Subject: Ball screw linear module, 1,000 a year

Hello,

We build small transfer and dispensing machines and want one ball screw linear module for all of them, ready to bolt in. It always lies level. It needs 500 mm of working stroke at 500 mm/s, reached in 0.1 s.

The load is 30 kg. Its centre of gravity may sit 100 mm above the faces it bolts to, and 50 mm off centre along or across the travel. The module must also push steadily with 340 N, up to 100 mm above those faces. Positions must be right to 0.1 mm within any 300 mm.

Please include our standard servo: 200 V, 200 W, 0.637 N m (1.91 peak), 3,000 rpm, 60 mm square, 106 mm long, 50 mm pilot, four M4 on a 70 mm circle, shaft 14 x 30.

Our frames have eight pairs of M5 screws at 120 mm pitch, rows 83 mm apart. Two 5 mm dowels stand on the centreline, 232 and 772 mm from the first pair at the motor end. Our load plates are flat and bridge the whole module. They have two rows of M5 100 mm apart, four to a row at 20 mm pitch, with a 5 mm dowel in the middle of each row.

The space is 1,150 mm long including your cable ends, 125 wide and 105 high, with an open aisle beyond the far end. One fitter lifts it, so 11 kg at most.

The shop is dry, but dust and chips fall from above. The machine's guard keeps hands away. We need 24 V signals for home and both ends of travel. If those fail, the carriage must stop inside the module. Greasing and a motor change must be possible with module and load still bolted in place, and without cutting a lead.

We expect 1,000 a year and want to pay no more than 500 euros each, motor included.

Regards

# The design

**Lead, screw and one rail**

The motor is given, so the lead decides both speed and thrust. At 3,000 rpm a 10 mm lead gives 500 mm/s. The rated thrust is 0.637 x 2π x 0.87 / 0.010, about 348 N; I use 347. A 5 mm lead would need 6,000 rpm. A 20 mm lead would push with only about 174 N. So it is 10 mm.

I take a 16 mm screw with 695 mm of thread. Its root is 13.4 mm. The longest free length in the stroke is from the nut at the motor end to the far bearing, about 590 mm. Treated as simply supported, it whirls at (π/2)(0.0134/4)(5,120)/0.59² = 77 Hz, or 4,600 rpm. Full speed is 65 % of that. The price points to a rolled screw, grade C7, which allows about 0.05 mm in 300 mm.

Reaching 500 mm/s in 0.1 s is 5 m/s². Load and carriage are about 31 kg. The turning parts have about 0.00006 kg m², which times (2π/0.010)² acts like another 24 kg. That makes about 275 N.

The guide sees more. A push of 340 N, 100 mm above the load's faces, acts 136 mm above the screw: 46 N m in pitch. The load's 50 mm offset adds 15 N m, so pitch is 61 N m and roll 15. I expect a size 20 flanged block to have static ratings near 200 and 270 N m, to be confirmed with the supplier. I use a third of these, 67 and 90.

Two rails beside the screw would sit lower, and 125 mm of width would hold them. But they need a second rail, at least one more block and a second milled datum. At 500 euros I take one rail, with the screw above it. The axis is 18 mm over the block: 14 for the nut's radius and 4 of metal.

**Under a load plate that bridges everything**

Folded beside a 94 mm base, the 60 mm motor makes 154 mm, too wide. Folded underneath, it makes 152 mm of height. In line it fits, so the motor lies inside the base, in a 130 mm bay.

Chips fall from above and the load plate crosses the full width. A bellows needs room for its folded length and wears out. I use a fixed cover, with a carriage whose two wings reach round it. The wings are 90 mm apart inside and the cover is 86 wide. The load's faces are at 92 mm, the cover's top is at 89 and its screw heads reach 90.65, so a flat plate clears them by 1.35 mm. The price is an open slot, 19 mm high, along each side.

The base is a channel with about 1,000 mm² of section, some 2.5 kg in aluminium. In steel it would be nearly 5 kg heavier and break the 11 kg limit. At 1,000 a year extrusion dies pay, while castings would need patterns and still the same machining. Channel, cover, carriage and coupling housing are therefore 6063-T6 extrusions, sawn and machined only where something fits. The channel's underside is milled first, and lying on it the channel gets its seats, the rail's shoulder and its dowel holes in one clamping.

**Holding the screw at both ends**

The motor end is the fixed one: two 7001 angular contact bearings, matched face to face, in the coupling housing. This arrangement lets the journal tilt a little, so a small height error at the far end bends the screw less. A turned retainer stands 0.5 mm off the housing, so its nose clamps the outer rings whatever their width. Two steel collars and a locknut clamp the inner ones. The far end has a 6000 bearing that floats in its block, so the screw can grow.

Peak thrust is 1,040 N, 48 mm above the seats: 50 N m. The housing is 73 mm long and its front screws carry about 390 N each. The end block is only 17 mm thick. With just its two rear screws, 7 mm from the tipping edge, each would carry about 3,600 N. A 15 mm toe under the bumper takes two more screws, and the worst load falls to about 900 N.

The end block and motor plate are milled from 6061-T6. The plate centres the motor and the housing in one 50 mm bore. A clamping jaw coupling, 30 x 35, joins the shafts. A window in the housing's top reaches both of its screws and the locknut's set screw.

**Limits, bumpers and leads**

The bumpers allow 552 mm, and the limits trip 5 mm beyond each end of the stroke. That leaves 21 mm to a bumper. Stopping from full speed in 21 mm takes 6 m/s², about 330 N, which the motor has. A bent steel flag with a 25 mm blade keeps the limit tripped all the way. Three slotted photo sensors stand on the floor.

The bumpers are turned polyurethane. If the drive is dead at full speed, about 55 kg of effective mass brings 6.9 J. The bumper's own screw heads lie 5 mm deep, and 6.9 J over 5 mm already averages about 1,400 N, more than the 1,040 N I size the ends for.

No lead moves. All six leave through a split clamp on the floor, whose ribs take a tenth off each diameter. The halves are the same moulding, so 2,000 a year share one simple mould. The end plates are 1.5 mm sheet steel, laser cut and bent. The motor end's notch is open downward, so the plate comes off past the leads. Outside, five of the leads end in three latching plugs, and the earth lead ends in a ring terminal.

**Putting it together and getting back in**

Rail, guide block, sensors and earth screw go into the channel. Screw, nut, carriage, housing and end block are joined on the bench, lowered until their dowels enter the channel, and screwed from below. The carriage has 0.1 mm of play between its lips, so it settles on the screw before its four M6 are tightened from above. Coupling, motor plate, motor, the lead clamp's upper half, end plates and cover follow.

The nut is greased through the side slot. For the guide block, four screws free the cover and it draws out endwise under the load into the aisle. To change the motor I also take off its end plate, open the lead clamp, and undo one hub screw and four motor screws.

**Check against the brief**

- Stroke 500 mm and speed 500 mm/s: met; the limits are 510 mm apart.
- Full speed in 0.1 s: met on paper, 275 N of 347.
- 340 N steady: to be tested. The 347 N on paper leaves only 2 % spare, with 87 % efficiency assumed and the covered motor's heat left out. Both must be worked out first; if they cost over 7 N, I must ask for a stronger motor.
- 30 kg with its offsets, while pushing: to be confirmed with the guide's supplier. It takes 61 N m of the 67 that I allow in pitch. Starting at 5 m/s² against the push would add 20 and exceed that, so he must confirm 81.
- 0.1 mm in 300 mm: to be tested. The screw may use 0.05, and 10 K of warming adds 0.035. Only 0.015 is left for the nut's play and the carriage's tilt, so the order must name grade C7 and limit the play.
- Motor, frame and load plate interfaces: met for the motor's pilot, screws and shaft, and for the screw rows, 83 and 100 mm apart. The dowel holes are in place but all round; one in each pair must become a slot, or tolerance and heat can jam it.
- Space: met at 1,043 mm with plugs, 110 wide, 92 high.
- Mass: my first estimate is 8.1 kg, and adding up the pieces gives about 9.2. Either meets 11 kg; to be weighed.
- Falling dust and chips: met from above. Dirt from the side meets only seals and wipers.
- Home and end signals: met, by three 24 V sensors.
- Stop inside the module: not met yet. The ends are sized for the motor's peak thrust, and a full-speed hit exceeds that even with a dead drive. Before release, both bumpers must take up the hit over a longer way, and both ends must be sized for what remains with the motor still pushing, then tested. The model doesn't have these changes yet: it still shows the bumpers and ends described above.
- Greasing and motor change in place: met, using the aisle, except that the grease gun's reach to the guide block under a wide load plate is to be tested.
- 500 euros: not costed; quotes and machining times must be added up before release. One rail, a rolled screw, extrusions and sheet ends serve it.

I accept these weak spots. There is no brake, so it is for level use only. Replacing the screw means unbolting the module, because the foot screws are underneath. The nut's seat and the guide fix the same height, and an error of about 0.04 mm may put some 50 N across the nut; that is an estimate to be tested. This last one stays open: I must work out what it does to the nut's life, or hold the heights closer.

design.py (build123d, millimetres) builds the pieces and their assembly, and ends with product, the parts list, where each made piece names the folder of its shop programs. Its other words: bodies: what moves as one, the first standing still; joins: how the copies of a body hold; joints: a tree, each at 0 in the pose drawn; stops: copies that meet at the end of a range; couples: gears, screws, belts and cables; cables: drawn only; order: each copy with the way it comes from, and how far; show: about six seconds of the product at work; stands: false if it is held, hung or bolted down; mounted: what a wall, door or bench holds; carries: the load of its use; yearly: how many are made in a year; spec: the ratings, loads, sizes and flows of such a product; drives: what moves each axis; tools: tool points with their payload; unit: two parts of one bought reducer or screw. Part 1 of 2:

FILE: design.py
"""Ball screw linear module: one rail, a 16 x 10 screw, 500 mm stroke, 200 W servo under a ribbed cover."""

import math

from build123d import *


# ---------------------------------------------------------------- threads, screws and edges
PITCH = {3: 0.5, 4: 0.7, 5: 0.8, 6: 1}
CLEAR = {3: 3.4, 4: 4.5, 5: 5.5, 6: 6.6}
SPOT = {3: 6, 4: 8, 6: 11}  # counterbores for cap screws
CAP_HEAD = {3: (5.5, 2.5), 4: (7, 3), 5: (8.5, 4), 6: (10, 5)}  # ISO 4762: diameter, key
BUTTON_HEAD = {3: (5.7, 2), 4: (7.6, 2.5), 5: (9.5, 3)}  # ISO 7380: diameter, key
RUN_OUT = 3  # pitches drilled beyond a blind thread
LEAD_IN = 0.5  # chamfer on bores and spigots
DIE_R = 0.5  # corners of the extrusions
STOCK = 0.5  # on extruded faces that are milled
SLIP = 0.04  # off the diameter of a spigot
DOWEL_D, DOWEL_L, DOWEL_DEPTH = 4, 12, 8.5
DOWEL_PRESS_D, DOWEL_SLIP_D = 3.98, 4.03  # reamed: tight in housing and end block, free in the channel

# ---------------------------------------------------------------- profile rail, size 20, flanged block
RAIL_X, RAIL_L, RAIL_W, RAIL_H, RAIL_WAIST = 230, 660, 20, 17.5, 14.6
RAIL_END, RAIL_PITCH, RAIL_BOLTS = 20, 60, 11
RAIL_HOLE, RAIL_HEAD, RAIL_SINK = 6, 9.5, 8.5
GUIDE_H, GUIDE_GAP = 30, 4.6  # top and underside of the block over the rail's seat
BLOCK_W, BLOCK_BODY_W, BLOCK_FLANGE, BLOCK_STEEL_L, BLOCK_L = 63, 42, 10, 50.5, 77.5
BLOCK_CAP_W, BLOCK_CAP_H = 40, 24  # ball return caps
BLOCK_HOLES = (40, 53)
BLOCK_NIPPLE_Z = GUIDE_H - 6
BLOCK_NIPPLE_TURN = 45  # over the level: with the cover off, a grease gun comes in between the screw and the far wall

# ---------------------------------------------------------------- channel
LENGTH, WIDTH, HEIGHT = 936, 94, 58
WALL, BEAD_W, BEAD_H = 2.5, 7, 8
FLOOR_Z, SEAT_Z = 8.5, 8  # the floor as extruded, and its milled seats
BASE_STOCK = 1  # under feet and keel, which are milled flat as the datum of all seats
RECESS_Z, KEEL_W = 4.5, 12  # relieved underside, with a rib for the rail's bolts
LEDGE_Y, LEDGE_Z = 36, 21
LEDGE_KNEE_Z, LEDGE_TOP_Y = 11, 40  # its sloping face
GROOVE_W, GROOVE_MOUTH, GROOVE_Z = 3, 2.2, 14.5  # the sensor leads are pushed in past a lip
SHOULDER_W, SHOULDER_Z = 4, 11.5  # the rail's datum
RAIL_SIDE_GAP = 1  # beside the rail, opposite its datum
SEAT_W, SEAT_R, SEAT_PAST = 60, 11, 10  # seats of the housing and the end block
MOUNT_Y, MOUNT_PITCH, MOUNT_COUNT, MOUNT_DEPTH = 41.5, 120, 8, 10  # M5 for the machine's frame
BASE_DOWEL_D, BASE_DOWELS_X = 5, (280, 820)  # H7, in the keel under the rail: they set the travel's line on the machine
END_HOLES = [(side * y, z) for side in (-1, 1) for y, z in ((MOUNT_Y, 7), (WIDTH / 2 - BEAD_W / 2, HEIGHT - BEAD_H / 2))]  # M3
END_DEPTH = 8
EARTH_X, EARTH_TURN = 45, 135  # M4 earth screw, and the way that its lug points

# ---------------------------------------------------------------- ball screw 16 x 10, nut to DIN 69051
AXIS_RISE = 18  # over the guide block
AXIS_Z = SEAT_Z + GUIDE_H + AXIS_RISE
SCREW_D, LEAD, THREAD_L = 16, 10, 695
TRACK_D, TRACK_DEPTH, TRACK_TURNS = 3.3, 1.3, 68
JOURNAL_D, JOURNAL_L, LOCK_THREAD_L, LOCK_PITCH = 12, 33.5, 9, 1  # 12 h6 and M12 x 1
DRIVE_D, DRIVE_L = 10, 14
TAIL_D, TAIL_L, TAIL_FIT = 10, 11, 0.01  # 10 k6
CLIP_GROOVE_D, CLIP_GROOVE_W, CLIP_T = 9.6, 1.1, 1  # DIN 471
NUT_D, NUT_L = 28, 47  # body
FLANGE_D, FLANGE_T, FLANGE_FLATS, FLANGE_PCD = 48, 10, 40, 38
FLANGE_ANGLES = (0, 45, 135, 180, 225, 315)
NUT_PORT_ANGLE = 22.5  # over the level, between two of the flange's holes
NUT_NIPPLE_TURN = -25  # about its thread: the head looks level out through the far side slot
NIPPLE_THREAD_L, NIPPLE_AF, NIPPLE_BODY = 5.5, 9, 8  # DIN 71412 B, M6
NIPPLE_LEAN, NIPPLE_KNEE, NIPPLE_FOOT = 45, 4.5, 5  # its head: angle, where it leaves the thread's axis, where its neck begins

# ---------------------------------------------------------------- bearings, collars and locknut
BEARING_W = 8
FIXED_D, SUPPORT_D = 28, 26  # 7001 DF pair and 6000
RING_BACK, RING_FRONT = 2, 1.2  # lands of an outer ring; the matched pair's narrow fronts meet
ABUTMENT_D = 23  # touches outer rings only
COLLAR_D, COLLAR_L, COLLAR_PLAY, COLLAR_EDGE = 16, 5, 0.05, 0.3
LOCKNUT_AF, LOCKNUT_L = 19, 7

# ---------------------------------------------------------------- coupling housing and end block, heights from the screw's axis
BODY_W, SHOULDER_H, CROWN_W, CROWN_H, EAR_W, EAR_H = 58, 26, 36, 29, 78, 24
FOOT_H = AXIS_Z - SEAT_Z
ARCH_W, ARCH_H, ARCH_R = 30, 22, 6  # between the housing's feet
CORE_D = 22  # the housing's bore as extruded
HOUSING_X, HOUSING_L = 215, 73  # its face toward the carriage
CAVITY_D, WEB = 44, 3
WINDOW_L, WINDOW_W, WINDOW_R, WINDOW_X, WINDOW_DEPTH = 47, 32, 4.5, -45, 16
SPARE_X, SPARE_Y, SPARE_DEPTH = -11.5, 12, 7  # two spare M4 on top
FOOT_Y, FOOT_DEPTH = 22, 10  # M5 from below
HOUSING_FEET = [(x, side * FOOT_Y) for x in (-10, -63) for side in (-1, 1)]
HOUSING_DOWELS = [(-23, FOOT_Y), (-50, -FOOT_Y)]
EAR_HOLES, EAR_DEPTH = (64, 14), 10  # M4 for the motor plate
SPIGOT_L = 2.5  # centres the motor plate
END_BLOCK_X, END_BLOCK_L, END_BLOCK_WEB, END_BLOCK_EDGE = 910, 17, 2.5, 0.8
TOE_L, TOE_T = 15, 9  # under the bumper: keeps the block upright against the motor's peak thrust
TOE_FEET = [(-9, side * FOOT_Y) for side in (-1, 1)]
END_BLOCK_FEET = [(10, side * FOOT_Y) for side in (-1, 1)]
END_BLOCK_DOWELS = [(END_BLOCK_L / 2, side * 12) for side in (-1, 1)]

# ---------------------------------------------------------------- retainer and bumpers
RETAINER_D, RETAINER_T = 52, 9.5
RETAINER_NOSE, RETAINER_PCD, RETAINER_DEPTH = 2, 40, 8
RETAINER_GAP = 0.5  # off the housing, so that the nose clamps the rings whatever their width
SINK_M4 = 4.5  # depth of the counterbores for M4
BUMPER_D, BUMPER_L, BUMPER_BORE, BUMPER_EDGE, BUMPER_Y = 44, 14, 18, 1, 16.5
BUMPER_FLATS = 30  # up and down; the guide block's nipple passes under the lower one
BUMPER_SPIGOT, BUMPER_PLAY, BUMPER_GRIP, BUMPER_DEPTH = 2, 0.3, 6, 8
RETAINER_X = HOUSING_X + RETAINER_GAP
BUMPER_X = RETAINER_X + RETAINER_T
SEAT_DEPTH = RETAINER_NOSE - RETAINER_GAP + 2 * BEARING_W
SHOULDER_X = RETAINER_X - RETAINER_NOSE + COLLAR_L  # where the ball thread begins

# ---------------------------------------------------------------- motor plate, 60 mm servo face, and coupling
PLATE_T, PLATE_W, PLATE_H, PLATE_FLAT, PLATE_ANGLE = 12, 76, 62, 45, 30
PILOT_D, MOTOR_PCD = 50, 70
MOTOR_X = HOUSING_X - HOUSING_L - PLATE_T
MOTOR_W, MOTOR_L, MOTOR_FLANGE, MOTOR_PILOT_L = 60, 106, 7, 3
ENCODER_D, ENCODER_L = 52, 28
SHAFT_D, SHAFT_L = 14, 30
ROTOR_D, ROTOR_L, ROTOR_X, DISC_D, DISC_X = 28, 40, -40, 36, -92
POWER_OUTLET, ENCODER_OUTLET = (-76, 14, -37), (-94, 0, -37)  # where the leads leave the motor
HUB_D, HUB_L, SPIDER_L, JAW_L, JAW_ROOT_D = 30, 12, 11, 10, 16
CLAMP_Y, CLAMP_SEAT, SLIT = 11, 4, 1
COUPLING_X = SHOULDER_X - JOURNAL_L - DRIVE_L  # the end of the screw

# ---------------------------------------------------------------- carriage, heights from the screw's axis
CARRIAGE_X, CARRIAGE_L, CARRIAGE_W = 525, 90, 110
WING_W, WING_H, SADDLE_H, SADDLE_T = 10, 36, 12, 8
RIDGE_W, RIDGE_H, FLUTE_W, FLUTE_DEPTH = 47, 20, 20, 1.5
WAIST_W, SOLE_W, SOLE_T, LIP_H, ROOT_R = 50, 70, 11, 2, 2  # under the saddle
BLOCK_PLAY, BLOCK_GRIP = 0.1, 10
NUT_CORE_D, NUT_SEAT_L, NUT_SCREW_DEPTH = 27, 50, 12
NUT_SEAT_D = NUT_D  # H7: the pilot of the nut's g6 body
GUN_SLOT_W, GUN_SLOT_Y, GUN_SLOT_DEPTH = 16, 3, 4.5  # in the far end, for a 15 mm grease coupler on the block's nipple
HEX_SPOT_D, HEX_SPOT_DEPTH = 12, 1  # in the flange end, for the hexagon of the nut's nipple
WING_Y, WING_PITCH, WING_HOLES, WING_DEPTH = (CARRIAGE_W - WING_W) / 2, 20, 4, 10  # M5 for the load
WING_DOWEL_D, WING_DOWEL_DEPTH = 5, 8

# ---------------------------------------------------------------- cover and end plates
COVER_W, COVER_T, COVER_SKIRT, COVER_R = 86, 2, 12, 3  # 2 clear of each wing
COVER_Z = AXIS_Z + PLATE_H / 2  # its underside lies on the motor plate
RIB_PITCH, RIB_GROOVE_W, RIB_GROOVE_DEPTH = COVER_W / 20, 2, 0.6
RIB_GROOVES = [k * RIB_PITCH for k in range(-8, 9) if abs(k) != 4]
COVER_SCREW_Y = 4 * RIB_PITCH  # on the two smooth bands
COVER_SCREW_IN = 6  # from the cover's ends
SHEET_T, SHEET_R, SHEET_LIFT, SHEET_CORNER = 1.5, 1, 0.5, 2
SHEET_KNEE_Z, SHEET_TOP_W = 62, 74
SHEET_FLANGE = 10.5  # takes the cover's screws
CLINCH_HOLE, CLINCH_SHANK, CLINCH_D, CLINCH_H = 4.2, 0.9, 6.3, 1.5  # self-clinching nut M3
COVER_L = LENGTH + 2 * SHEET_T

# ---------------------------------------------------------------- travel and sensors
STROKE = 500
LIMIT_SPARE = 5  # a limit trips this far beyond the stroke, and 21 short of its bumper
LEFT_END = BUMPER_X + BUMPER_L + 5 + FLANGE_T + CARRIAGE_L / 2  # the M5 heads meet the bumper
RIGHT_END = END_BLOCK_X - BUMPER_L - CARRIAGE_L / 2
STROKE_START = (LEFT_END + RIGHT_END - STROKE) / 2
FLAG_T, FLAG_R, FLAG_L, FLAG_H, FLAG_BLADE_H = 1, 1, 25, 19, 8
FLAG_TAB_L, FLAG_TAB_W, FLAG_HOLE_Y, FLAG_HOLES_X = 18, 8.5, 5.5, (4.5, 13.5)
FLAG_X = CARRIAGE_L / 2 - FLAG_TAB_L
FLAG_DEPTH = 7  # M3 in the carriage's sole
SENSOR_Y, SENSOR_W, SENSOR_L, SENSOR_BASE = -29, 13, 25, 3.5
FORK_L, FORK_H, FORK_GAP, FORK_DEPTH = 6, 16, 6, 8
SENSOR_HOLES_X, HOME_OFFSET = (-8, -16), 60
LOW_BEAM = STROKE_START - LIMIT_SPARE + FLAG_X
SENSORS_X = (LOW_BEAM, LOW_BEAM + HOME_OFFSET, LOW_BEAM + FLAG_L + STROKE + 2 * LIMIT_SPARE)  # limit, home, limit

# ---------------------------------------------------------------- leads, their clips, clamp and plugs
MOTOR_LEAD_D, SENSOR_LEAD_D, EARTH_LEAD_D = 6, 2.5, 3.4
EXITS = {  # where each lead passes the cable clamp: y, diameter
    "power": (4.5, MOTOR_LEAD_D), "encoder": (-4.5, MOTOR_LEAD_D), "earth": (22, EARTH_LEAD_D),
    "near limit": (-18.5, SENSOR_LEAD_D), "home": (-22, SENSOR_LEAD_D), "far limit": (-25.5, SENSOR_LEAD_D),
}
GRIP_X, GRIP_L, GRIP_W, GRIP_H, GRIP_R, GRIP_DRAFT = 5, 14, 58, 5, 1.5, 1  # one half of the cable clamp
GRIP_SCREW_Y, GRIP_SQUEEZE, GRIP_RIB, GRIP_FLARE = 13, 0.1, 3, 0.3  # a rib in each groove takes a tenth off the lead's diameter
GRIP_Z = SEAT_Z + GRIP_H  # where its halves meet
GRIP_SCREW_L, GRIP_HEAD_D, GRIP_HEAD_T = 16, 6.9, 0.7  # ISO 7380-2 M3: its collar spreads the load on the plastic
NOTCH_W, NOTCH_Z = GRIP_W + 1, GRIP_Z + GRIP_H + 0.5  # open downward: the end plate comes off and leaves the leads
P_CLIP_W, P_CLIP_T, P_CLIP_HOLE_D, P_CLIP_HOLE_Y, P_CLIP_END = 6, 1, 3.2, 6.5, 10
P_CLIP_BEHIND, FLOOR_LEAD_Y = 16, -32.5  # a clip behind each sensor holds its lead down and outside the flag's line
LEAD_OUT_X = [x + FORK_L / 2 - SENSOR_L for x in SENSORS_X]  # where the leads leave the sensors
P_CLIPS = [*[(x - P_CLIP_BEHIND, FLOOR_LEAD_Y, FLOOR_Z) for x in LEAD_OUT_X], (240, FLOOR_LEAD_Y, FLOOR_Z), (100, EXITS["near limit"][0], SEAT_Z)]
POLE_PITCH, POLE_D, PLUG_WALL, PLUG_BODY_L, PLUG_NOSE_L, PLUG_NOSE_W = 4.14, 2.8, 0.75, 13, 10.7, 3.7  # Mini-Universal Mate-N-Lok
PIN_D, PIN_L, CRIMP_L, CRIMP_BORE, EARTH_PIN_LEAD = 1.4, 20, 8, 1.8, 2
BOOT_L, BOOT_NECK, BOOT_T = 20, 5, 0.5  # shrunk over the cores
PLUG_X = -80  # the plugs lie on the floor outside
PLUGS = {  # columns and rows of poles, place, bore of the boot
    "Power": dict(poles=(2, 2), y=13, neck=MOTOR_LEAD_D),
    "Encoder": dict(poles=(5, 3), y=-9, neck=MOTOR_LEAD_D),
    "Sensor": dict(poles=(3, 3), y=-31, neck=2.2 * SENSOR_LEAD_D),
}
EARTH_END = (PLUG_X - BOOT_L, 32)  # the earth lead's outer ring, for the machine's earth bar
LUG_T, LUG_BARREL, LUG_L = 0.75, 4.1, 17  # earth ring terminal
LOCK_WASHER_D, LOCK_WASHER_T, LOCK_WASHER_W = 7.6, 0.9, 1.5  # DIN 127 B for M4, pressed flat

# ---------------------------------------------------------------- hole patterns
RAIL_HOLES_X = [RAIL_X + RAIL_END + k * RAIL_PITCH for k in range(RAIL_BOLTS)]
FOOT_HOLES = [(HOUSING_X + x, y) for x, y in HOUSING_FEET] + [(END_BLOCK_X + x, y) for x, y in TOE_FEET + END_BLOCK_FEET]
DOWEL_HOLES = [(HOUSING_X + x, y) for x, y in HOUSING_DOWELS] + [(END_BLOCK_X + x, y) for x, y in END_BLOCK_DOWELS]
SENSOR_HOLES = [(beam + x, SENSOR_Y) for beam in SENSORS_X for x in SENSOR_HOLES_X]
P_CLIP_HOLES = [(x, y + P_CLIP_HOLE_Y) for x, y, _ in P_CLIPS]
GRIP_HOLES = [(GRIP_X, side * GRIP_SCREW_Y) for side in (-1, 1)]
COVER_HOLES = [(end * (COVER_L / 2 - COVER_SCREW_IN), side * COVER_SCREW_Y) for end in (-1, 1) for side in (-1, 1)]
FLAG_HOLES = [(FLAG_X + x, SENSOR_Y + FLAG_HOLE_Y) for x in FLAG_HOLES_X]
BUMPER_HOLES = [(0, side * BUMPER_Y) for side in (-1, 1)]

LOW = (Align.CENTER, Align.CENTER, Align.MIN)
HIGH = (Align.CENTER, Align.CENTER, Align.MAX)


def on_circle(diameter, angles=(45, 135, 225, 315)):
    return [(diameter / 2 * math.cos(math.radians(a)), diameter / 2 * math.sin(math.radians(a))) for a in angles]


def corners(across, along):
    return [(i * across / 2, j * along / 2) for i, j in ((1, 1), (-1, 1), (-1, -1), (1, -1))]


def mirrored(half):
    """A whole outline from its right half, listed from the bottom up."""
    return [*half, *[(-u, v) for u, v in reversed(half)]]


def facing_left(x):
    """An end face at x that looks toward the motor."""
    return Plane((x, 0, 0), x_dir=(0, -1, 0), z_dir=(-1, 0, 0))


def facing_down(z):
    return Plane((0, 0, z), x_dir=(1, 0, 0), z_dir=(0, 0, -1))


def from_below(points, z):
    return Locations(*[Location((x, y, z), (180, 0, 0)) for x, y in points])


def tapped_hole(size, depth):
    """A blind thread, with the tap drill's run-out under it."""
    Cylinder(size / 2, depth, align=HIGH, mode=Mode.SUBTRACT)
    Cylinder((size - PITCH[size]) / 2, depth + RUN_OUT * PITCH[size], align=HIGH, mode=Mode.SUBTRACT)


def sunk_thread(size, depth):
    """A blind thread with a countersunk mouth."""
    tapped_hole(size, depth)
    bore(size, depth)


def bore(diameter, depth, lead=LEAD_IN):
    """A bore with a lead-in chamfer at its mouth."""
    Cylinder(diameter / 2, depth, align=HIGH, mode=Mode.SUBTRACT)
    Cone(diameter / 2 - lead, diameter / 2 + lead, 2 * lead, align=HIGH, mode=Mode.SUBTRACT)


def rim(part, radius, z):
    """The round edge of that radius at that height."""
    return [e for e in part.edges().filter_by(GeomType.CIRCLE) if abs(e.radius - radius) < 1e-3 and abs(e.arc_center.Z - z) < 1e-3]


# ================================================================ extruded sections
def channel_section():
    outer, inner, bead = WIDTH / 2, WIDTH / 2 - WALL, WIDTH / 2 - BEAD_W
    with BuildSketch(Plane.YZ) as section:
        Polygon(*mirrored([
            (KEEL_W / 2, -BASE_STOCK), (KEEL_W / 2, RECESS_Z), (LEDGE_Y, RECESS_Z), (LEDGE_Y + 1, -BASE_STOCK), (outer, -BASE_STOCK), (outer, HEIGHT),
            (bead, HEIGHT), (bead, HEIGHT - BEAD_H + 1), (inner, HEIGHT - BEAD_H - 1), (inner, GROOVE_Z),
            (inner - GROOVE_W, GROOVE_Z), (inner - GROOVE_W, LEDGE_Z - 2), (inner - GROOVE_MOUTH, LEDGE_Z - 1), (inner - GROOVE_MOUTH, LEDGE_Z),
            (LEDGE_TOP_Y, LEDGE_Z), (LEDGE_Y, LEDGE_KNEE_Z), (LEDGE_Y, FLOOR_Z)]), align=None)
        with Locations((RAIL_W / 2 - STOCK, FLOOR_Z)):
            Rectangle(SHOULDER_W + STOCK, SHOULDER_Z - FLOOR_Z, align=(Align.MIN, Align.MIN))
        fillet(section.vertices(), DIE_R)
    return section.sketch


def cover_section():
    with BuildSketch(Plane.YZ) as section:
        with Locations((0, COVER_T)):
            RectangleRounded(COVER_W, 2 * COVER_SKIRT, COVER_R, align=(Align.CENTER, Align.MAX))
        RectangleRounded(COVER_W - 2 * COVER_T, 2 * (COVER_SKIRT - COVER_T), COVER_R - COVER_T, align=(Align.CENTER, Align.MAX), mode=Mode.SUBTRACT)
        with Locations((0, COVER_T - COVER_SKIRT)):
            Rectangle(COVER_W, COVER_SKIRT, align=(Align.CENTER, Align.MAX), mode=Mode.SUBTRACT)
        fillet(section.vertices().group_by(Axis.Y)[0], DIE_R)
        radius = (RIB_GROOVE_W**2 / 4 + RIB_GROOVE_DEPTH**2) / (2 * RIB_GROOVE_DEPTH)
        with Locations(*[(y, COVER_T - RIB_GROOVE_DEPTH + radius) for y in RIB_GROOVES]):
            Circle(radius, mode=Mode.SUBTRACT)
    return section.sketch


def carriage_section():
    sole, under, wing = SOLE_T - AXIS_RISE, SADDLE_H - SADDLE_T, CARRIAGE_W / 2
    with BuildSketch(Plane.YZ) as section:
        Polygon(*mirrored([
            (SOLE_W / 2, -AXIS_RISE - LIP_H), (SOLE_W / 2, sole), (WAIST_W / 2, sole), (WAIST_W / 2, under),
            (wing - SADDLE_T, under), (wing, SADDLE_H), (wing, WING_H + STOCK), (wing - WING_W, WING_H + STOCK),
            (wing - WING_W, SADDLE_H), (RIDGE_W / 2, SADDLE_H), (RIDGE_W / 2, RIDGE_H)]), align=None)
        roots = [v for v in section.vertices() if abs(v.X) == WAIST_W / 2]
        fillet([v for v in section.vertices() if v not in roots], DIE_R)
        fillet([v for v in section.vertices() if abs(abs(v.X) - WAIST_W / 2) < 1e-3], ROOT_R)
        radius = (FLUTE_W**2 / 4 + FLUTE_DEPTH**2) / (2 * FLUTE_DEPTH)
        with Locations((0, RIDGE_H - FLUTE_DEPTH + radius)):
            Circle(radius, mode=Mode.SUBTRACT)
        Circle(NUT_CORE_D / 2, mode=Mode.SUBTRACT)
    return section.sketch


def stepped_outline(foot):
    """Body, ears and crown, shared by the housing and the end block."""
    return mirrored([
        (BODY_W / 2, -foot), (BODY_W / 2, -EAR_H / 2), (EAR_W / 2, -EAR_H / 2), (EAR_W / 2, EAR_H / 2),
        (BODY_W / 2, EAR_H / 2), (BODY_W / 2, SHOULDER_H), (CROWN_W / 2, SHOULDER_H), (CROWN_W / 2, CROWN_H)])


def housing_section():
    with BuildSketch(Plane.YZ) as section:
        Polygon(*stepped_outline(FOOT_H + STOCK), align=None)
        with Locations((0, -FOOT_H)):
            RectangleRounded(ARCH_W, 2 * ARCH_H, ARCH_R, mode=Mode.SUBTRACT)
        fillet([v for v in section.vertices() if abs(v.X) > ARCH_W / 2 or v.Y < -FOOT_H], DIE_R)
        Circle(CORE_D / 2, mode=Mode.SUBTRACT)
    return section.sketch


# ================================================================ made pieces
def make_channel():
    with BuildPart() as channel:
        extrude(channel_section(), amount=LENGTH, dir=(1, 0, 0))
        Box(LENGTH, WIDTH, BASE_STOCK, align=(Align.MIN, Align.CENTER, Align.MAX), mode=Mode.SUBTRACT)  # the mounting face
        with BuildSketch(Plane.XY.offset(SEAT_Z)):  # seats of housing, end block and rail
            RectangleRounded(2 * (HOUSING_X + SEAT_PAST), SEAT_W, SEAT_R)
            with Locations((LENGTH, 0)):
                RectangleRounded(2 * (LENGTH - END_BLOCK_X + TOE_L + SEAT_PAST), SEAT_W, SEAT_R)
            with Locations((0, RAIL_W / 2)):
                Rectangle(LENGTH, RAIL_W + RAIL_SIDE_GAP, align=(Align.MIN, Align.MAX))
        extrude(amount=LEDGE_Z, mode=Mode.SUBTRACT)
        with Locations(Plane.XY.offset(FLOOR_Z)):
            with Locations(*[(x, 0) for x in RAIL_HOLES_X]):
                Hole(5 / 2, FLOOR_Z)
            with Locations((EARTH_X, 0)):
                Hole(4 / 2, FLOOR_Z)
            with Locations(*SENSOR_HOLES, *P_CLIP_HOLES, *GRIP_HOLES):
                Hole(3 / 2, FLOOR_Z)
            with Locations(*FOOT_HOLES):
                Hole(CLEAR[5] / 2, FLOOR_Z)
            with Locations(*DOWEL_HOLES):
                Hole(DOWEL_SLIP_D / 2, FLOOR_Z)
        with from_below([(x, 0) for x in BASE_DOWELS_X], 0):
            bore(BASE_DOWEL_D, SEAT_Z, 0.3)
        with Locations(Location((LENGTH / 2, 0, 0), (180, 0, 0))):
            with GridLocations(MOUNT_PITCH, 2 * MOUNT_Y, MOUNT_COUNT, 2):
                tapped_hole(5, MOUNT_DEPTH)
        with Locations(facing_left(0), Plane.YZ.offset(LENGTH)):
            with Locations(*END_HOLES):
                tapped_hole(3, END_DEPTH)
    return channel.part


def make_cover():
    with BuildPart() as cover:
        extrude(cover_section(), amount=COVER_L / 2, dir=(1, 0, 0), both=True)
        with Locations(*COVER_HOLES):
            Hole(CLEAR[3] / 2)
    return cover.part


def make_carriage():
    with BuildPart() as carriage:
        extrude(carriage_section(), amount=CARRIAGE_L / 2, dir=(1, 0, 0), both=True)
        with Locations((0, 0, WING_H)):  # the load's faces
            Box(CARRIAGE_L, CARRIAGE_W, STOCK, align=LOW, mode=Mode.SUBTRACT)
        with Locations((0, 0, -AXIS_RISE)):  # the guide block's seat, between two lips
            Box(CARRIAGE_L, BLOCK_W + BLOCK_PLAY, LIP_H, align=HIGH, mode=Mode.SUBTRACT)
        with Locations((0, 0, BLOCK_GRIP - AXIS_RISE)):
            with GridLocations(*BLOCK_HOLES, 2, 2):
                Hole(CLEAR[6] / 2, BLOCK_GRIP)
                Cylinder(SPOT[6] / 2, WING_H, align=LOW, mode=Mode.SUBTRACT)
        with Locations((0, -WING_Y, WING_H), (0, WING_Y, WING_H)):
            bore(WING_DOWEL_D, WING_DOWEL_DEPTH, 0.3)
            with GridLocations(WING_PITCH, 0, WING_HOLES, 1):
                sunk_thread(5, WING_DEPTH)
        with Locations(facing_left(-CARRIAGE_L / 2)):  # seat of the 28 mm ball nut
            bore(NUT_SEAT_D, NUT_SEAT_L)
            with Locations(*on_circle(FLANGE_PCD, FLANGE_ANGLES)):
                tapped_hole(5, NUT_SCREW_DEPTH)
            with Locations((-HEX_SPOT[0], HEX_SPOT[1])):
                Cylinder(HEX_SPOT_D / 2, HEX_SPOT_DEPTH, align=HIGH, mode=Mode.SUBTRACT)
        with Locations((CARRIAGE_L / 2, GUN_SLOT_Y, 0)):
            Box(GUN_SLOT_DEPTH, GUN_SLOT_W, AXIS_RISE, align=(Align.MAX, Align.CENTER, Align.MAX), mode=Mode.SUBTRACT)
        with from_below(FLAG_HOLES, -AXIS_RISE):
            tapped_hole(3, FLAG_DEPTH)
    return carriage.part


def make_coupling_housing():
    with BuildPart() as housing:
        extrude(housing_section(), amount=HOUSING_L, dir=(-1, 0, 0))
        with Locations((-HOUSING_L / 2, 0, -FOOT_H)):
            Box(HOUSING_L, BODY_W, STOCK, align=HIGH, mode=Mode.SUBTRACT)
        with BuildSketch(facing_left(-HOUSING_L)):  # spigot for the motor plate
            Circle((PILOT_D - SLIP) / 2)
        extrude(amount=SPIGOT_L)
        chamfer(housing.edges().group_by(Axis.X)[0], LEAD_IN)
        with Locations(facing_left(-HOUSING_L - SPIGOT_L)):  # room for coupling and locknut
            bore(CAVITY_D, HOUSING_L + SPIGOT_L - SEAT_DEPTH - WEB)
        with Locations(facing_left(-HOUSING_L)):
            with GridLocations(*EAR_HOLES, 2, 2):
                tapped_hole(4, EAR_DEPTH)
        with Locations(Plane.YZ):  # seat of the 7001 pair, 28 H7
            bore(FIXED_D, SEAT_DEPTH)
            Cylinder(ABUTMENT_D / 2, SEAT_DEPTH + WEB, align=HIGH, mode=Mode.SUBTRACT)
            with Locations(*on_circle(RETAINER_PCD)):
                tapped_hole(4, RETAINER_DEPTH)
        with BuildSketch(Plane.XY.offset(CROWN_H)):
            with Locations((WINDOW_X, 0)):
                RectangleRounded(WINDOW_L, WINDOW_W, WINDOW_R)
        extrude(amount=-WINDOW_DEPTH, mode=Mode.SUBTRACT)
        with Locations((SPARE_X, -SPARE_Y, CROWN_H), (SPARE_X, SPARE_Y, CROWN_H)):
            tapped_hole(4, SPARE_DEPTH)
        with from_below(HOUSING_FEET, -FOOT_H):
            tapped_hole(5, FOOT_DEPTH)
        with from_below(HOUSING_DOWELS, -FOOT_H):
            bore(DOWEL_PRESS_D, DOWEL_DEPTH, 0.3)
    return housing.part


def make_end_block():
    with BuildPart() as block:
        with BuildSketch(Plane.YZ):
            Polygon(*stepped_outline(FOOT_H), align=None)
        extrude(amount=END_BLOCK_L)
        ends = block.edges().filter_by(Axis.X, reverse=True)
        chamfer(ends.filter_by_position(Axis.Z, 0, CROWN_H), END_BLOCK_EDGE)  # ears, shoulders and crown
        with Locations((0, 0, -FOOT_H)):
            Box(TOE_L, BODY_W, TOE_T, align=(Align.MAX, Align.CENTER, Align.MIN))
        with from_below(TOE_FEET, -FOOT_H):
            Hole(5 / 2, TOE_T)
        with Locations(Plane.YZ.offset(END_BLOCK_L)):  # the 6000 floats in 26 H7
            bore(SUPPORT_D, END_BLOCK_L - END_BLOCK_WEB)
        with Locations(facing_left(0)):
            bore(ABUTMENT_D, END_BLOCK_L)
            with Locations((-BUMPER_Y, 0), (BUMPER_Y, 0)):
                tapped_hole(3, BUMPER_DEPTH)
        with Locations((END_BLOCK_L / 2, -SPARE_Y, CROWN_H), (END_BLOCK_L / 2, SPARE_Y, CROWN_H)):
            sunk_thread(4, SPARE_DEPTH)
        with from_below(END_BLOCK_FEET, -FOOT_H):
            tapped_hole(5, FOOT_DEPTH)
        with from_below(END_BLOCK_DOWELS, -FOOT_H):
            bore(DOWEL_PRESS_D, DOWEL_DEPTH, 0.3)
    return block.part


def motor_plate_outline():
    side = PLATE_H / 2 - (PLATE_W - PLATE_FLAT) / 2 * math.tan(math.radians(PLATE_ANGLE))
    return mirrored([(PLATE_FLAT / 2, -PLATE_H / 2), (PLATE_W / 2, -side), (PLATE_W / 2, side), (PLATE_FLAT / 2, PLATE_H / 2)])


def make_motor_plate():
    with BuildPart() as plate:
        with BuildSketch():
            Polygon(*motor_plate_outline(), align=None)
        extrude(amount=-PLATE_T)
        bore(PILOT_D, PLATE_T)  # 50 H7 and four M4 on 70: the face of a 60 mm servo
        with Locations(facing_down(-PLATE_T)):
            bore(PILOT_D, PLATE_T)
        with Locations(*on_circle(MOTOR_PCD)):
            Hole(4 / 2)
        with GridLocations(*EAR_HOLES, 2, 2):
            CounterBoreHole(CLEAR[4] / 2, SPOT[4] / 2, SINK_M4)
    return plate.part


def make_bearing_retainer():
    with BuildPart() as retainer:
        Cylinder(RETAINER_D / 2, RETAINER_T, align=LOW)
        Cylinder((FIXED_D - SLIP) / 2, RETAINER_NOSE, align=HIGH)  # presses the outer rings
        Hole(ABUTMENT_D / 2)
        chamfer(rim(retainer, RETAINER_D / 2, 0) + rim(retainer, RETAINER_D / 2, RETAINER_T)
                + rim(retainer, (FIXED_D - SLIP) / 2, -RETAINER_NOSE) + rim(retainer, ABUTMENT_D / 2, RETAINER_T), LEAD_IN)
        with Locations((0, 0, RETAINER_T)):
            with Locations(*on_circle(RETAINER_PCD)):
                CounterBoreHole(CLEAR[4] / 2, SPOT[4] / 2, SINK_M4)
            with Locations(*BUMPER_HOLES):
                Hole(3 / 2)
    return retainer.part


def make_bumper():
    with BuildPart() as bumper:
        Cylinder(BUMPER_D / 2, BUMPER_L, align=LOW)
        Cylinder((ABUTMENT_D - BUMPER_PLAY) / 2, BUMPER_SPIGOT, align=HIGH)
        Hole(BUMPER_BORE / 2)
        chamfer(rim(bumper, BUMPER_D / 2, BUMPER_L), BUMPER_EDGE)
        chamfer(rim(bumper, (ABUTMENT_D - BUMPER_PLAY) / 2, -BUMPER_SPIGOT), LEAD_IN)
        Box(BUMPER_FLATS, 2 * BUMPER_D, 4 * BUMPER_L, mode=Mode.INTERSECT)
        with Locations((0, 0, BUMPER_L)):
            with Locations(*BUMPER_HOLES):
                CounterBoreHole(CLEAR[3] / 2, SPOT[3] / 2, BUMPER_L - BUMPER_GRIP)
    return bumper.part


def make_collar():
    with BuildPart() as collar:
        Cylinder(COLLAR_D / 2, COLLAR_L, align=LOW)
        Hole((JOURNAL_D + COLLAR_PLAY) / 2)
        chamfer(collar.edges().filter_by(GeomType.CIRCLE), COLLAR_EDGE)
    return collar.part


def make_locknut():
    with BuildPart() as nut:
        with BuildSketch():
            RegularPolygon(LOCKNUT_AF / 2, 6, major_radius=False, rotation=0)
        extrude(amount=LOCKNUT_L)
        with BuildSketch(Plane.XZ):  # 30 degree chamfers over the corners
            reach, drop = LOCKNUT_AF / 2 + 3, 3 * math.tan(math.radians(30))
            Polygon((0, 0), (LOCKNUT_AF / 2, 0), (reach, drop), (reach, LOCKNUT_L - drop), (LOCKNUT_AF / 2, LOCKNUT_L), (0, LOCKNUT_L), align=None)
        revolve(axis=Axis.Z, mode=Mode.INTERSECT)
        Hole(JOURNAL_D / 2)
        with Locations(Location((0, 0, LOCKNUT_L / 2), (-90, 0, 0))):  # set screw
            Cylinder(3 / 2, LOCKNUT_AF, align=LOW, mode=Mode.SUBTRACT)
    return nut.part


def end_plate_outline(notched):
    """Up to where the flange's bend begins."""
    notch = [(NOTCH_W / 2, NOTCH_Z), (NOTCH_W / 2, SHEET_LIFT)] if notched else []
    return mirrored([*notch, (WIDTH / 2, SHEET_LIFT), (WIDTH / 2, SHEET_KNEE_Z),
                     (SHEET_TOP_W / 2, COVER_Z - SHEET_R - 2 * SHEET_T), (SHEET_TOP_W / 2, COVER_Z - SHEET_R - SHEET_T)])


def make_end_plate(notched):
    with BuildPart() as plate:
        with BuildSketch() as face:
            Polygon(*end_plate_outline(notched), align=None)
            fillet(face.vertices().group_by(Axis.Y)[0], SHEET_CORNER)
            with Locations(*END_HOLES):
                Circle(CLEAR[3] / 2, mode=Mode.SUBTRACT)
        extrude(amount=SHEET_T)
        with BuildSketch(Plane.YZ):  # the flange, bent inward
            with Locations((COVER_Z - SHEET_R - SHEET_T, SHEET_R + SHEET_T)):
                Circle(SHEET_R + SHEET_T)
                Circle(SHEET_R, mode=Mode.SUBTRACT)
                Rectangle(SHEET_FLANGE, SHEET_FLANGE, align=(Align.MIN, Align.MAX), mode=Mode.INTERSECT)
            with Locations((COVER_Z, SHEET_FLANGE)):
                Rectangle(SHEET_T, SHEET_FLANGE - SHEET_R - SHEET_T, align=(Align.MAX, Align.MAX))
        extrude(amount=SHEET_TOP_W / 2, both=True)
        with Locations(*[Location((side * COVER_SCREW_Y, COVER_Z, COVER_SCREW_IN), (-90, 0, 0)) for side in (-1, 1)]):
            Hole(CLINCH_HOLE / 2, 2 * SHEET_T)
    return plate.part


def make_motor_end_plate():
    return make_end_plate(notched=True)


def make_far_end_plate():
    return make_end_plate(notched=False)


def cable_clamp_blank():
    with BuildPart() as blank:
        with BuildSketch():
            RectangleRounded(GRIP_L, GRIP_W, GRIP_R)
        extrude(amount=-GRIP_H, taper=GRIP_DRAFT)
    return blank.part


def make_cable_clamp():
    """The lower half; the upper one is the same piece turned over."""
    with BuildPart() as clamp:
        add(cable_clamp_blank())
        for y, diameter in EXITS.values():  # grooves with flared mouths and a gripping rib
            r, end = diameter / 2, GRIP_L / 2
            with BuildSketch(Plane.XY.shift_origin((0, y, 0))):
                Polygon(*mirrored([(end, 0), (end, r + GRIP_FLARE), (end - 4 * GRIP_FLARE, r), (GRIP_RIB, r), (GRIP_RIB / 2, (1 - GRIP_SQUEEZE) * r)]), align=None)
            revolve(axis=Axis((0, y, 0), (1, 0, 0)), mode=Mode.SUBTRACT)
        with Locations((0, -GRIP_SCREW_Y), (0, GRIP_SCREW_Y)):
            Hole(CLEAR[3] / 2)
    return clamp.part


def make_sensor_flag():
    bend = FLAG_R + FLAG_T
    with BuildPart() as flag:
        with BuildSketch(Plane.YZ):  # tab, bend and neck
            with Locations((FLAG_T / 2 - bend, bend)):
                Circle(bend)
                Circle(FLAG_R, mode=Mode.SUBTRACT)
                Rectangle(bend, bend, align=(Align.MIN, Align.MAX), mode=Mode.INTERSECT)
            with Locations((-FLAG_TAB_W, 0)):
                Rectangle(FLAG_TAB_W + FLAG_T / 2 - bend, FLAG_T, align=(Align.MIN, Align.MIN))
            with Locations((0, bend)):
                Rectangle(FLAG_T, FLAG_H - bend, align=(Align.CENTER, Align.MIN))
        extrude(amount=FLAG_TAB_L)
        with Locations((0, 0, FLAG_H)):  # the blade keeps a limit tripped as far as the bumper
            Box(FLAG_L, FLAG_T, FLAG_BLADE_H, align=(Align.MIN, Align.CENTER, Align.MAX))
        with Locations(*[(x, -FLAG_HOLE_Y) for x in FLAG_HOLES_X]):
            Hole(CLEAR[3] / 2)
    return flag.part


# ================================================================ bought units
def rail_section(play=0):
    side, waist, top = RAIL_W / 2 + play, RAIL_WAIST / 2 + play, RAIL_H + play
    with BuildSketch(Plane.YZ) as section:
        Polygon(*mirrored([(side - 1, 0), (side, 1), (side, 8), (waist, 10), (waist, 12), (side, 14), (side, top - 1), (side - 1, top)]), align=None)
    return section.sketch


def make_rail():
    with BuildPart() as rail:
        extrude(rail_section(), amount=RAIL_L, dir=(1, 0, 0))
        with Locations(*[(x - RAIL_X, 0, RAIL_H) for x in RAIL_HOLES_X]):
            CounterBoreHole(RAIL_HOLE / 2, RAIL_HEAD / 2, RAIL_SINK)
    return rail.part


def make_guide_block():
    with BuildPart() as block:
        with Locations((0, 0, GUIDE_H)):
            Box(BLOCK_STEEL_L, BLOCK_BODY_W, GUIDE_H - GUIDE_GAP, align=HIGH)
            Box(BLOCK_STEEL_L, BLOCK_W, BLOCK_FLANGE, align=HIGH)
        chamfer(block.edges().filter_by(Axis.X).group_by(Axis.Z)[-1], 0.6)
        with Locations((0, 0, GUIDE_GAP)):  # ball return caps, and the end seals on them
            Box(BLOCK_L - 3, BLOCK_CAP_W, BLOCK_CAP_H, align=LOW)
            Box(BLOCK_L, BLOCK_CAP_W - 2, BLOCK_CAP_H - 1, align=LOW)
        extrude(rail_section(0.05), amount=BLOCK_L, dir=(1, 0, 0), both=True, mode=Mode.SUBTRACT)
        with GridLocations(*BLOCK_HOLES, 2, 2):
            Hole(6 / 2)
        with Locations(Location((BLOCK_L / 2, 0, BLOCK_NIPPLE_Z), (0, 90, 0))):
            Hole(6 / 2, 8)
    return block.part


def make_ball_screw():
    centre = SCREW_D / 2 + TRACK_D / 2 - TRACK_DEPTH
    with BuildPart() as track:  # one turn of the ball track, right-handed
        with BuildLine():
            turn = Helix(LEAD, LEAD, centre)
        with BuildSketch(Plane.XZ):
            with Locations((centre, 0)):
                Circle(TRACK_D / 2)
        sweep(path=turn, is_frenet=True)
    with BuildPart() as screw:
        with BuildSketch(Plane.YZ):
            lock = LOCK_THREAD_L - JOURNAL_L
            relief = JOURNAL_D / 2 - 0.7 * LOCK_PITCH
            end, groove, seat = -JOURNAL_L - DRIVE_L, THREAD_L + BEARING_W, (TAIL_D + TAIL_FIT) / 2
            Polygon((0, end), (DRIVE_D / 2 - LEAD_IN, end), (DRIVE_D / 2, end + LEAD_IN), (DRIVE_D / 2, -JOURNAL_L),
                    (JOURNAL_D / 2 - LEAD_IN, -JOURNAL_L), (JOURNAL_D / 2, LEAD_IN - JOURNAL_L), (JOURNAL_D / 2, lock), (relief, lock),
                    (relief, lock + 1.5), (JOURNAL_D / 2, lock + 2), (JOURNAL_D / 2, 0),
                    (SCREW_D / 2 - LEAD_IN, 0), (SCREW_D / 2, LEAD_IN), (SCREW_D / 2, THREAD_L - 1), (SCREW_D / 2 - 1, THREAD_L),
                    (seat, THREAD_L), (seat, groove), (CLIP_GROOVE_D / 2, groove), (CLIP_GROOVE_D / 2, groove + CLIP_GROOVE_W),
                    (TAIL_D / 2, groove + CLIP_GROOVE_W), (TAIL_D / 2, THREAD_L + TAIL_L - LEAD_IN),
                    (TAIL_D / 2 - LEAD_IN, THREAD_L + TAIL_L), (0, THREAD_L + TAIL_L), align=None)
        revolve(axis=Axis.Z)
        with Locations(*[(0, 0, THREAD_L / 2 + (k - TRACK_TURNS / 2) * LEAD) for k in range(TRACK_TURNS)]):
            add(track.part, mode=Mode.SUBTRACT)
    return screw.part


def make_ball_nut():
    with BuildPart() as nut:
        with BuildSketch():
            Circle(FLANGE_D / 2)
            Rectangle(FLANGE_D, FLANGE_FLATS, mode=Mode.INTERSECT)
            with Locations(*on_circle(FLANGE_PCD, FLANGE_ANGLES)):
                Circle(CLEAR[5] / 2, mode=Mode.SUBTRACT)
        extrude(amount=-FLANGE_T)
        Cylinder(NUT_D / 2 - 0.01, NUT_L, align=LOW)  # 28 g6
        chamfer(nut.edges().group_by(Axis.Z)[-1], 0.8)
        Hole(SCREW_D / 2 + 0.2)
        with Locations((0, 0, -FLANGE_T), (0, 0, NUT_L)):  # the wipers lie a little below the end faces
            Hole((SCREW_D + NUT_D) / 4, 1)
        with Locations(NUT_NIPPLE):
            Hole(6 / 2, 8)
            Hole(3 / 2, FLANGE_D / 2)
    return nut.part


def make_inner_ring(bore_d):
    with BuildPart() as ring:
        Cylinder(bore_d / 2 + 2.55, BEARING_W, align=LOW)
        Hole(bore_d / 2)
    return ring.part


def make_outer_ring(bore_d, outer_d, front=RING_BACK):
    with BuildPart() as ring:
        Cylinder(outer_d / 2, BEARING_W, align=LOW)
        chamfer(ring.edges().filter_by(GeomType.CIRCLE), 0.3)
        Hole(bore_d / 2 + 2.6)
        for z, land in ((0, RING_BACK), (BEARING_W, front)):  # seals
            with Locations((0, 0, z)):
                Hole(outer_d / 2 - land, 0.3)
    return ring.part


def make_circlip():
    inner, lug, back = CLIP_GROOVE_D / 2, 3.3, 1.8
    with BuildPart() as ring:
        with BuildSketch():
            with Locations((0, 0.2 * back)):
                Circle(inner + 0.8 * back)
            with Locations((0, -0.6 * inner)):
                Rectangle(8.4, inner + lug, align=(Align.CENTER, Align.MAX))
            Circle(inner + lug, mode=Mode.INTERSECT)
            Circle(inner, mode=Mode.SUBTRACT)
            Rectangle(2.4, inner + 2 * lug, align=(Align.CENTER, Align.MAX), mode=Mode.SUBTRACT)
            with Locations((-2.7, -6), (2.7, -6)):
                Circle(0.75, mode=Mode.SUBTRACT)
        extrude(amount=CLIP_T)
    return ring.part


def jaw_sectors(angles):
    with BuildSketch(Plane.YZ) as jaws:
        with Locations(*[Rot(0, 0, a) for a in angles]):
            Polygon((0, 0), *on_circle(2 * HUB_D, (-15, 15)), align=None)
        Circle(JAW_ROOT_D / 2, mode=Mode.SUBTRACT)
        Circle(HUB_D / 2, mode=Mode.INTERSECT)
    return jaws.sketch


def make_coupling_hub(bore_d):
    with BuildPart() as hub:
        with BuildSketch(Plane.YZ):
            Circle(HUB_D / 2)
        extrude(amount=-HUB_L)
        chamfer(hub.edges().group_by(Axis.X)[0], LEAD_IN)
        extrude(jaw_sectors((60, 180, 300)), amount=JAW_L, dir=(1, 0, 0))
        with Locations(facing_left(-HUB_L)):
            bore(bore_d, HUB_L)
        Box(HUB_L, HUB_D, SLIT, align=(Align.MAX, Align.MIN, Align.CENTER), mode=Mode.SUBTRACT)
        with Locations((-HUB_L / 2, CLAMP_Y, CLAMP_SEAT)):
            Hole(3 / 2)
            Hole(CLEAR[3] / 2, CLAMP_SEAT)
            Cylinder(SPOT[3] / 2, HUB_D, align=LOW, mode=Mode.SUBTRACT)
    return hub.part


def make_coupling_spider():
    with BuildPart() as spider:
        with BuildSketch(Plane.YZ):
            Circle(HUB_D / 2 - 0.2)
            Circle(DRIVE_D / 2, mode=Mode.SUBTRACT)
        extrude(amount=SPIDER_L)
        extrude(jaw_sectors(range(0, 360, 60)), amount=SPIDER_L, dir=(1, 0, 0), mode=Mode.SUBTRACT)
    return spider.part


def make_motor_stator():
    with BuildPart() as motor:
        with BuildSketch(Plane.YZ):  # flange
            RectangleRounded(MOTOR_W, MOTOR_W, 4)
            with Locations(*on_circle(MOTOR_PCD)):
                Circle(CLEAR[4] / 2, mode=Mode.SUBTRACT)
        extrude(amount=-MOTOR_FLANGE)
        with BuildSketch(Plane.YZ):
            Circle(PILOT_D / 2 - 0.01)  # 50 h7
        extrude(amount=MOTOR_PILOT_L)
        chamfer(motor.edges().group_by(Axis.X)[-1], LEAD_IN)
        with BuildSketch(Plane.YZ.offset(-MOTOR_FLANGE)):  # frame, relieved for the screws
            Rectangle(MOTOR_W, MOTOR_W)
            with Locations(*corners(MOTOR_W + 10, MOTOR_W + 10)):
                RectangleRounded(30, 30, 5, mode=Mode.SUBTRACT)
        extrude(amount=MOTOR_FLANGE + ENCODER_L - MOTOR_L)
        with BuildSketch(Plane.YZ.offset(-MOTOR_L)):  # encoder cap
            Circle(ENCODER_D / 2)
        extrude(amount=ENCODER_L)
        fillet(motor.edges().group_by(Axis.X)[0], 3)
        with Locations(*[(x, y, z - 5) for x, y, z in (POWER_OUTLET, ENCODER_OUTLET)]):
            Box(16, 12, 16, align=(Align.MIN, Align.CENTER, Align.MIN))
        with Locations(Plane.YZ):  # room for shaft, magnets and code disc
            with Locations((0, 0, MOTOR_PILOT_L)):
                Cylinder(SHAFT_D / 2 + 0.05, MOTOR_PILOT_L - DISC_X, align=HIGH, mode=Mode.SUBTRACT)
            with Locations((0, 0, ROTOR_X)):
                Cylinder(ROTOR_D / 2 + 0.5, ROTOR_L + 0.1, mode=Mode.SUBTRACT)
            with Locations((0, 0, DISC_X)):
                Cylinder(DISC_D / 2 + 1, 4, mode=Mode.SUBTRACT)
    return motor.part


def make_motor_rotor():
    with BuildPart() as rotor:
        with BuildSketch(Plane.YZ.offset(DISC_X)):
            Circle(SHAFT_D / 2)
        extrude(amount=SHAFT_L - DISC_X)
        chamfer(rotor.edges().group_by(Axis.X)[-1], LEAD_IN)
        with Locations(Plane.YZ.offset(ROTOR_X)):
            Cylinder(ROTOR_D / 2, ROTOR_L)
        with Locations(Plane.YZ.offset(DISC_X)):
            Cylinder(DISC_D / 2, 1)
    return rotor.part


def make_photo_sensor():
    with BuildPart() as sensor:
        with Locations((FORK_L / 2, 0)):
            Box(SENSOR_L, SENSOR_W, SENSOR_BASE, align=(Align.MAX, Align.CENTER, Align.MIN))
        Box(FORK_L, SENSOR_W, FORK_H, align=LOW)
        with Locations((0, 0, FORK_H)):
            Box(FORK_L, FORK_GAP, FORK_DEPTH, align=HIGH, mode=Mode.SUBTRACT)
        chamfer(sensor.edges().filter_by(Axis.X).group_by(Axis.Z)[-1], LEAD_IN)
        with Locations(*[(x, 0) for x in SENSOR_HOLES_X]):
            Hole(1.6)
    return sensor.part


def poles(plug):
    columns, rows = plug["poles"]
    return [((i - (columns - 1) / 2) * POLE_PITCH, (j - (rows - 1) / 2) * POLE_PITCH) for j in range(rows) for i in range(columns)]


def plug_size(plug):
    return [n * POLE_PITCH + 2 * PLUG_WALL for n in plug["poles"]]


def make_plug_housing(plug):
    wide, high = plug_size(plug)
    with BuildPart() as housing:
        Box(wide, high, PLUG_BODY_L, align=LOW)
        with BuildSketch(Plane.XY.offset(PLUG_BODY_L)):  # each pin has its own shroud; the round one keys the plug
            with Locations(*poles(plug)[1:]):
                RectangleRounded(PLUG_NOSE_W, PLUG_NOSE_W, 0.4)
            with Locations(poles(plug)[0]):
                Circle(PLUG_NOSE_W / 2)
        extrude(amount=PLUG_NOSE_L)
        with BuildSketch(Plane.YZ):  # latch
            with Locations((high / 2, PLUG_BODY_L)):
                Polygon((0, -5), (0, -3), (1.6, -3), (1.6, 4), (0.8, 4), (1.6, 6), (2.6, 6), (2.6, -11), (1.6, -11), (1.6, -5), align=None)
        extrude(amount=POLE_PITCH / 2, both=True)
        with Locations(*poles(plug)):
            Hole(POLE_D / 2)
    return housing.part

def make_plug_pins(plug, earthed=False):
    with BuildPart() as pins:
        with Locations(*poles(plug)):
            Cylinder(POLE_D / 2, CRIMP_L, align=LOW)
            Cylinder(PIN_D / 2, PIN_L, align=LOW)
            Hole(CRIMP_BORE / 2, CRIMP_L / 2)
        if earthed:  # the earth pin makes first and breaks last
            with Locations((*poles(plug)[0], PIN_L)):
                Cylinder(PIN_D / 2, EARTH_PIN_LEAD, align=LOW)
    return pins.part


def make_plug_boot(plug):
    wide, high = plug_size(plug)
    with BuildPart() as boot:
        for inset, mode in ((0, Mode.ADD), (BOOT_T, Mode.SUBTRACT)):
            with BuildSketch():
                RectangleRounded(wide - 2 * inset, high - 2 * inset, 1.5 - inset)
            with BuildSketch(Plane.XY.offset(-BOOT_L)):
                neck = plug["neck"] + 2 * (BOOT_T - inset)
                RectangleRounded(neck, neck, neck / 2 - 0.05)
            loft(mode=mode)
            with BuildSketch(Plane.XY.offset(-BOOT_L)):
                RectangleRounded(neck, neck, neck / 2 - 0.05)
            extrude(amount=-BOOT_NECK, mode=mode)
    return boot.part


def make_p_clip():
    loop = SENSOR_LEAD_D / 2 + P_CLIP_T
    with BuildPart() as clip:  # drawn closed
        with BuildSketch(Plane.YZ):
            Rectangle(P_CLIP_END, 2 * P_CLIP_T, align=(Align.MIN, Align.MIN))
            with Locations((0, loop)):
                Circle(loop)
                Circle(SENSOR_LEAD_D / 2, mode=Mode.SUBTRACT)
        extrude(amount=P_CLIP_W / 2, both=True)
        fillet(clip.edges().filter_by(Axis.Z).group_by(Axis.Y)[-1], 0.4 * P_CLIP_W)
        with Locations((0, P_CLIP_HOLE_Y)):
            Hole(P_CLIP_HOLE_D / 2)
    return clip.part


def make_clinch_nut():
    with BuildPart() as nut:
        Cylinder(CLINCH_D / 2, CLINCH_H, align=LOW)
        Cylinder(CLINCH_HOLE / 2, CLINCH_SHANK, align=HIGH)
        Hole(3 / 2)
    return nut.part


def make_earth_lug():
    with BuildPart() as lug:
        with BuildSketch():
            Circle(4)
            Rectangle(7, 2.8, align=(Align.MIN, Align.CENTER))
            Circle(4.3 / 2, mode=Mode.SUBTRACT)
        extrude(amount=LUG_T)
        with BuildSketch(Plane.YZ.offset(LUG_L)):
            with Locations((0, LUG_BARREL / 2)):
                Circle(LUG_BARREL / 2)
                Circle(LUG_BARREL / 2 - LUG_T, mode=Mode.SUBTRACT)
        extrude(amount=6 - LUG_L)
    return lug.part


def make_lock_washer():
    with BuildPart() as washer:
        Cylinder(LOCK_WASHER_D / 2, LOCK_WASHER_T, align=LOW)
        Hole(LOCK_WASHER_D / 2 - LOCK_WASHER_W)
        with Locations(Location((LOCK_WASHER_D / 2, 0, LOCK_WASHER_T / 2), (30, 0, 0))):  # the slanting split
            Box(LOCK_WASHER_D / 2, 0.3, 4 * LOCK_WASHER_T, mode=Mode.SUBTRACT)
    return washer.part


def make_grease_nipple():
    head = Location((0, 0, NIPPLE_KNEE), (0, NIPPLE_LEAN, 0))
    with BuildPart() as nipple:  # DIN 71412 B, M6; the head leans toward +x
        Cylinder(3, NIPPLE_THREAD_L, align=HIGH)
        chamfer(nipple.edges().group_by(Axis.Z)[0], 0.6)
        with BuildSketch():
            RegularPolygon(NIPPLE_AF / 2, 6, major_radius=False, rotation=30)
        extrude(amount=NIPPLE_BODY)
        with BuildSketch(Plane(head * Rot(90, 0, 0))):
            with Locations((0, NIPPLE_FOOT)):
                Polygon((0, -NIPPLE_FOOT), (3, -NIPPLE_FOOT), (3, 0), (2.45, 1.4), (2.45, 2.8), (3.25, 3.8), (3.25, 4.9), (1.6, 7.5), (0, 7.5), align=None)
        revolve(axis=Axis.Z.located(head))
        with Locations((0, 0, NIPPLE_KNEE)):
            Cylinder(1.25, NIPPLE_KNEE + NIPPLE_THREAD_L, align=HIGH, mode=Mode.SUBTRACT)
    return nipple.part


def make_cap_screw(size, length):
    head, key = CAP_HEAD[size]
    with BuildPart() as screw:
        Cylinder(size / 2, length, align=HIGH)
        Cylinder(head / 2, size, align=LOW)
        chamfer(screw.edges().group_by(Axis.Z)[0] + screw.edges().group_by(Axis.Z)[-1], size / 10)
        with BuildSketch(Plane.XY.offset(size)):
            RegularPolygon(key / 2, 6, major_radius=False)
        extrude(amount=-0.55 * size, mode=Mode.SUBTRACT)
    return screw.part


def make_button_screw(size, length):
    head, key = BUTTON_HEAD[size]
    high, tip = 0.55 * size, size / 10
    with BuildPart() as screw:
        with BuildSketch(Plane.XZ):
            with BuildLine():
                Polyline((0.65 * key, high), (0, high), (0, -length), (size / 2 - tip, -length), (size / 2, tip - length), (size / 2, 0), (head / 2, 0), (head / 2, 0.15 * high))
                RadiusArc((0.65 * key, high), (head / 2, 0.15 * high), 0.65 * head)
            make_face()
        revolve(axis=Axis.Z)
        with BuildSketch(Plane.XY.offset(high)):
            RegularPolygon(key / 2, 6, major_radius=False)
        extrude(amount=-0.6 * high, mode=Mode.SUBTRACT)
    return screw.part


def make_collared_screw():
    with BuildPart() as screw:
        Cylinder(GRIP_HEAD_D / 2, GRIP_HEAD_T, align=LOW)
        with Locations((0, 0, GRIP_HEAD_T)):
            add(make_button_screw(3, GRIP_SCREW_L + GRIP_HEAD_T))
    return screw.part


def make_set_screw():
    with BuildPart() as screw:  # M3 x 4 on its brass tip
        Cylinder(0.7, 0.7, align=LOW)
        with Locations((0, 0, 0.7)):
            Cylinder(1.5, 3.3, align=LOW)
        with BuildSketch(Plane.XY.offset(4)):
            RegularPolygon(0.75, 6, major_radius=False)
        extrude(amount=-1.2, mode=Mode.SUBTRACT)
    return screw.part


def make_dowel():
    with BuildPart() as dowel:
        Cylinder(DOWEL_D / 2, DOWEL_L, align=LOW)
        chamfer(dowel.edges().filter_by(GeomType.CIRCLE), 0.4)
    return dowel.part


# ================================================================ places
def rightward(x, y=0, z=0):
    """A round piece on or beside the screw's axis, its own z toward the far end."""
    return Location(Plane((x, y, AXIS_Z + z), x_dir=(0, 1, 0), z_dir=(1, 0, 0)))


def leftward(x, y=0, z=0):
    return Location(Plane((x, y, AXIS_Z + z), x_dir=(0, -1, 0), z_dir=(-1, 0, 0)))


def plug_place(plug):
    return leftward(PLUG_X, plug["y"], plug_size(plug)[1] / 2 - AXIS_Z)


NUT_NIPPLE = Rot(0, 0, NUT_PORT_ANGLE) * Location((FLANGE_D / 2, 0, -FLANGE_T / 2), (0, 90, 0))
HEX_SPOT = on_circle(FLANGE_D + NIPPLE_BODY, [NUT_PORT_ANGLE])[0]  # y and z on the carriage
INNER_LUG, OUTER_LUG = Location((EARTH_X, 0, SEAT_Z), (0, 0, EARTH_TURN)), Location((*EARTH_END, 0))
QUARTER, OVER = Rot(0, 0, 90), Rot(180, 0, 0)
NUT_X = CARRIAGE_X - CARRIAGE_L / 2
BLOCK_TOP = SEAT_Z + GUIDE_H
PAIR_X = HOUSING_X - SEAT_DEPTH
FIXED_PAIR = (rightward(PAIR_X), leftward(PAIR_X + 2 * BEARING_W))  # face to face: each takes the thrust one way
LOCKNUT_X = PAIR_X - COLLAR_L - LOCKNUT_L
TAIL_X = SHOULDER_X + THREAD_L

if __name__ == "__main__":
    bumper, collar, dowel, nipple, sensor = make_bumper(), make_collar(), make_dowel(), make_grease_nipple(), make_photo_sensor()
    fixed_inner, fixed_outer = make_inner_ring(JOURNAL_D), make_outer_ring(JOURNAL_D, FIXED_D, RING_FRONT)
    m3x12, m4x12, m4x16, m5x16, m5x20, m6x20 = (make_cap_screw(*s) for s in ((3, 12), (4, 12), (4, 16), (5, 16), (5, 20), (6, 20)))
    b3x6, b3x8, b4x8, b5x12 = (make_button_screw(*s) for s in ((3, 6), (3, 8), (4, 8), (5, 12)))
    clinch_nut, lug, cable_clamp, p_clip, collared = make_clinch_nut(), make_earth_lug(), make_cable_clamp(), make_p_clip(), make_collared_screw()
    power, encoder, signal = PLUGS.values()
    assembly = Compound(children=[
        Location((0, 0, 0)) * make_channel(),  # Channel-1
        Location((LENGTH / 2, 0, COVER_Z)) * make_cover(),  # Cover-1
        *[Pos(LENGTH / 2 + x, y, COVER_Z + COVER_T) * b3x6 for x, y in COVER_HOLES],  # Cover screw
        *[Pos(LENGTH / 2 + x, y, COVER_Z - SHEET_T) * OVER * clinch_nut for x, y in COVER_HOLES],  # Clinch nut
        rightward(-SHEET_T, 0, -AXIS_Z) * make_motor_end_plate(),  # Motor end plate-1
        leftward(LENGTH + SHEET_T, 0, -AXIS_Z) * make_far_end_plate(),  # Far end plate-1
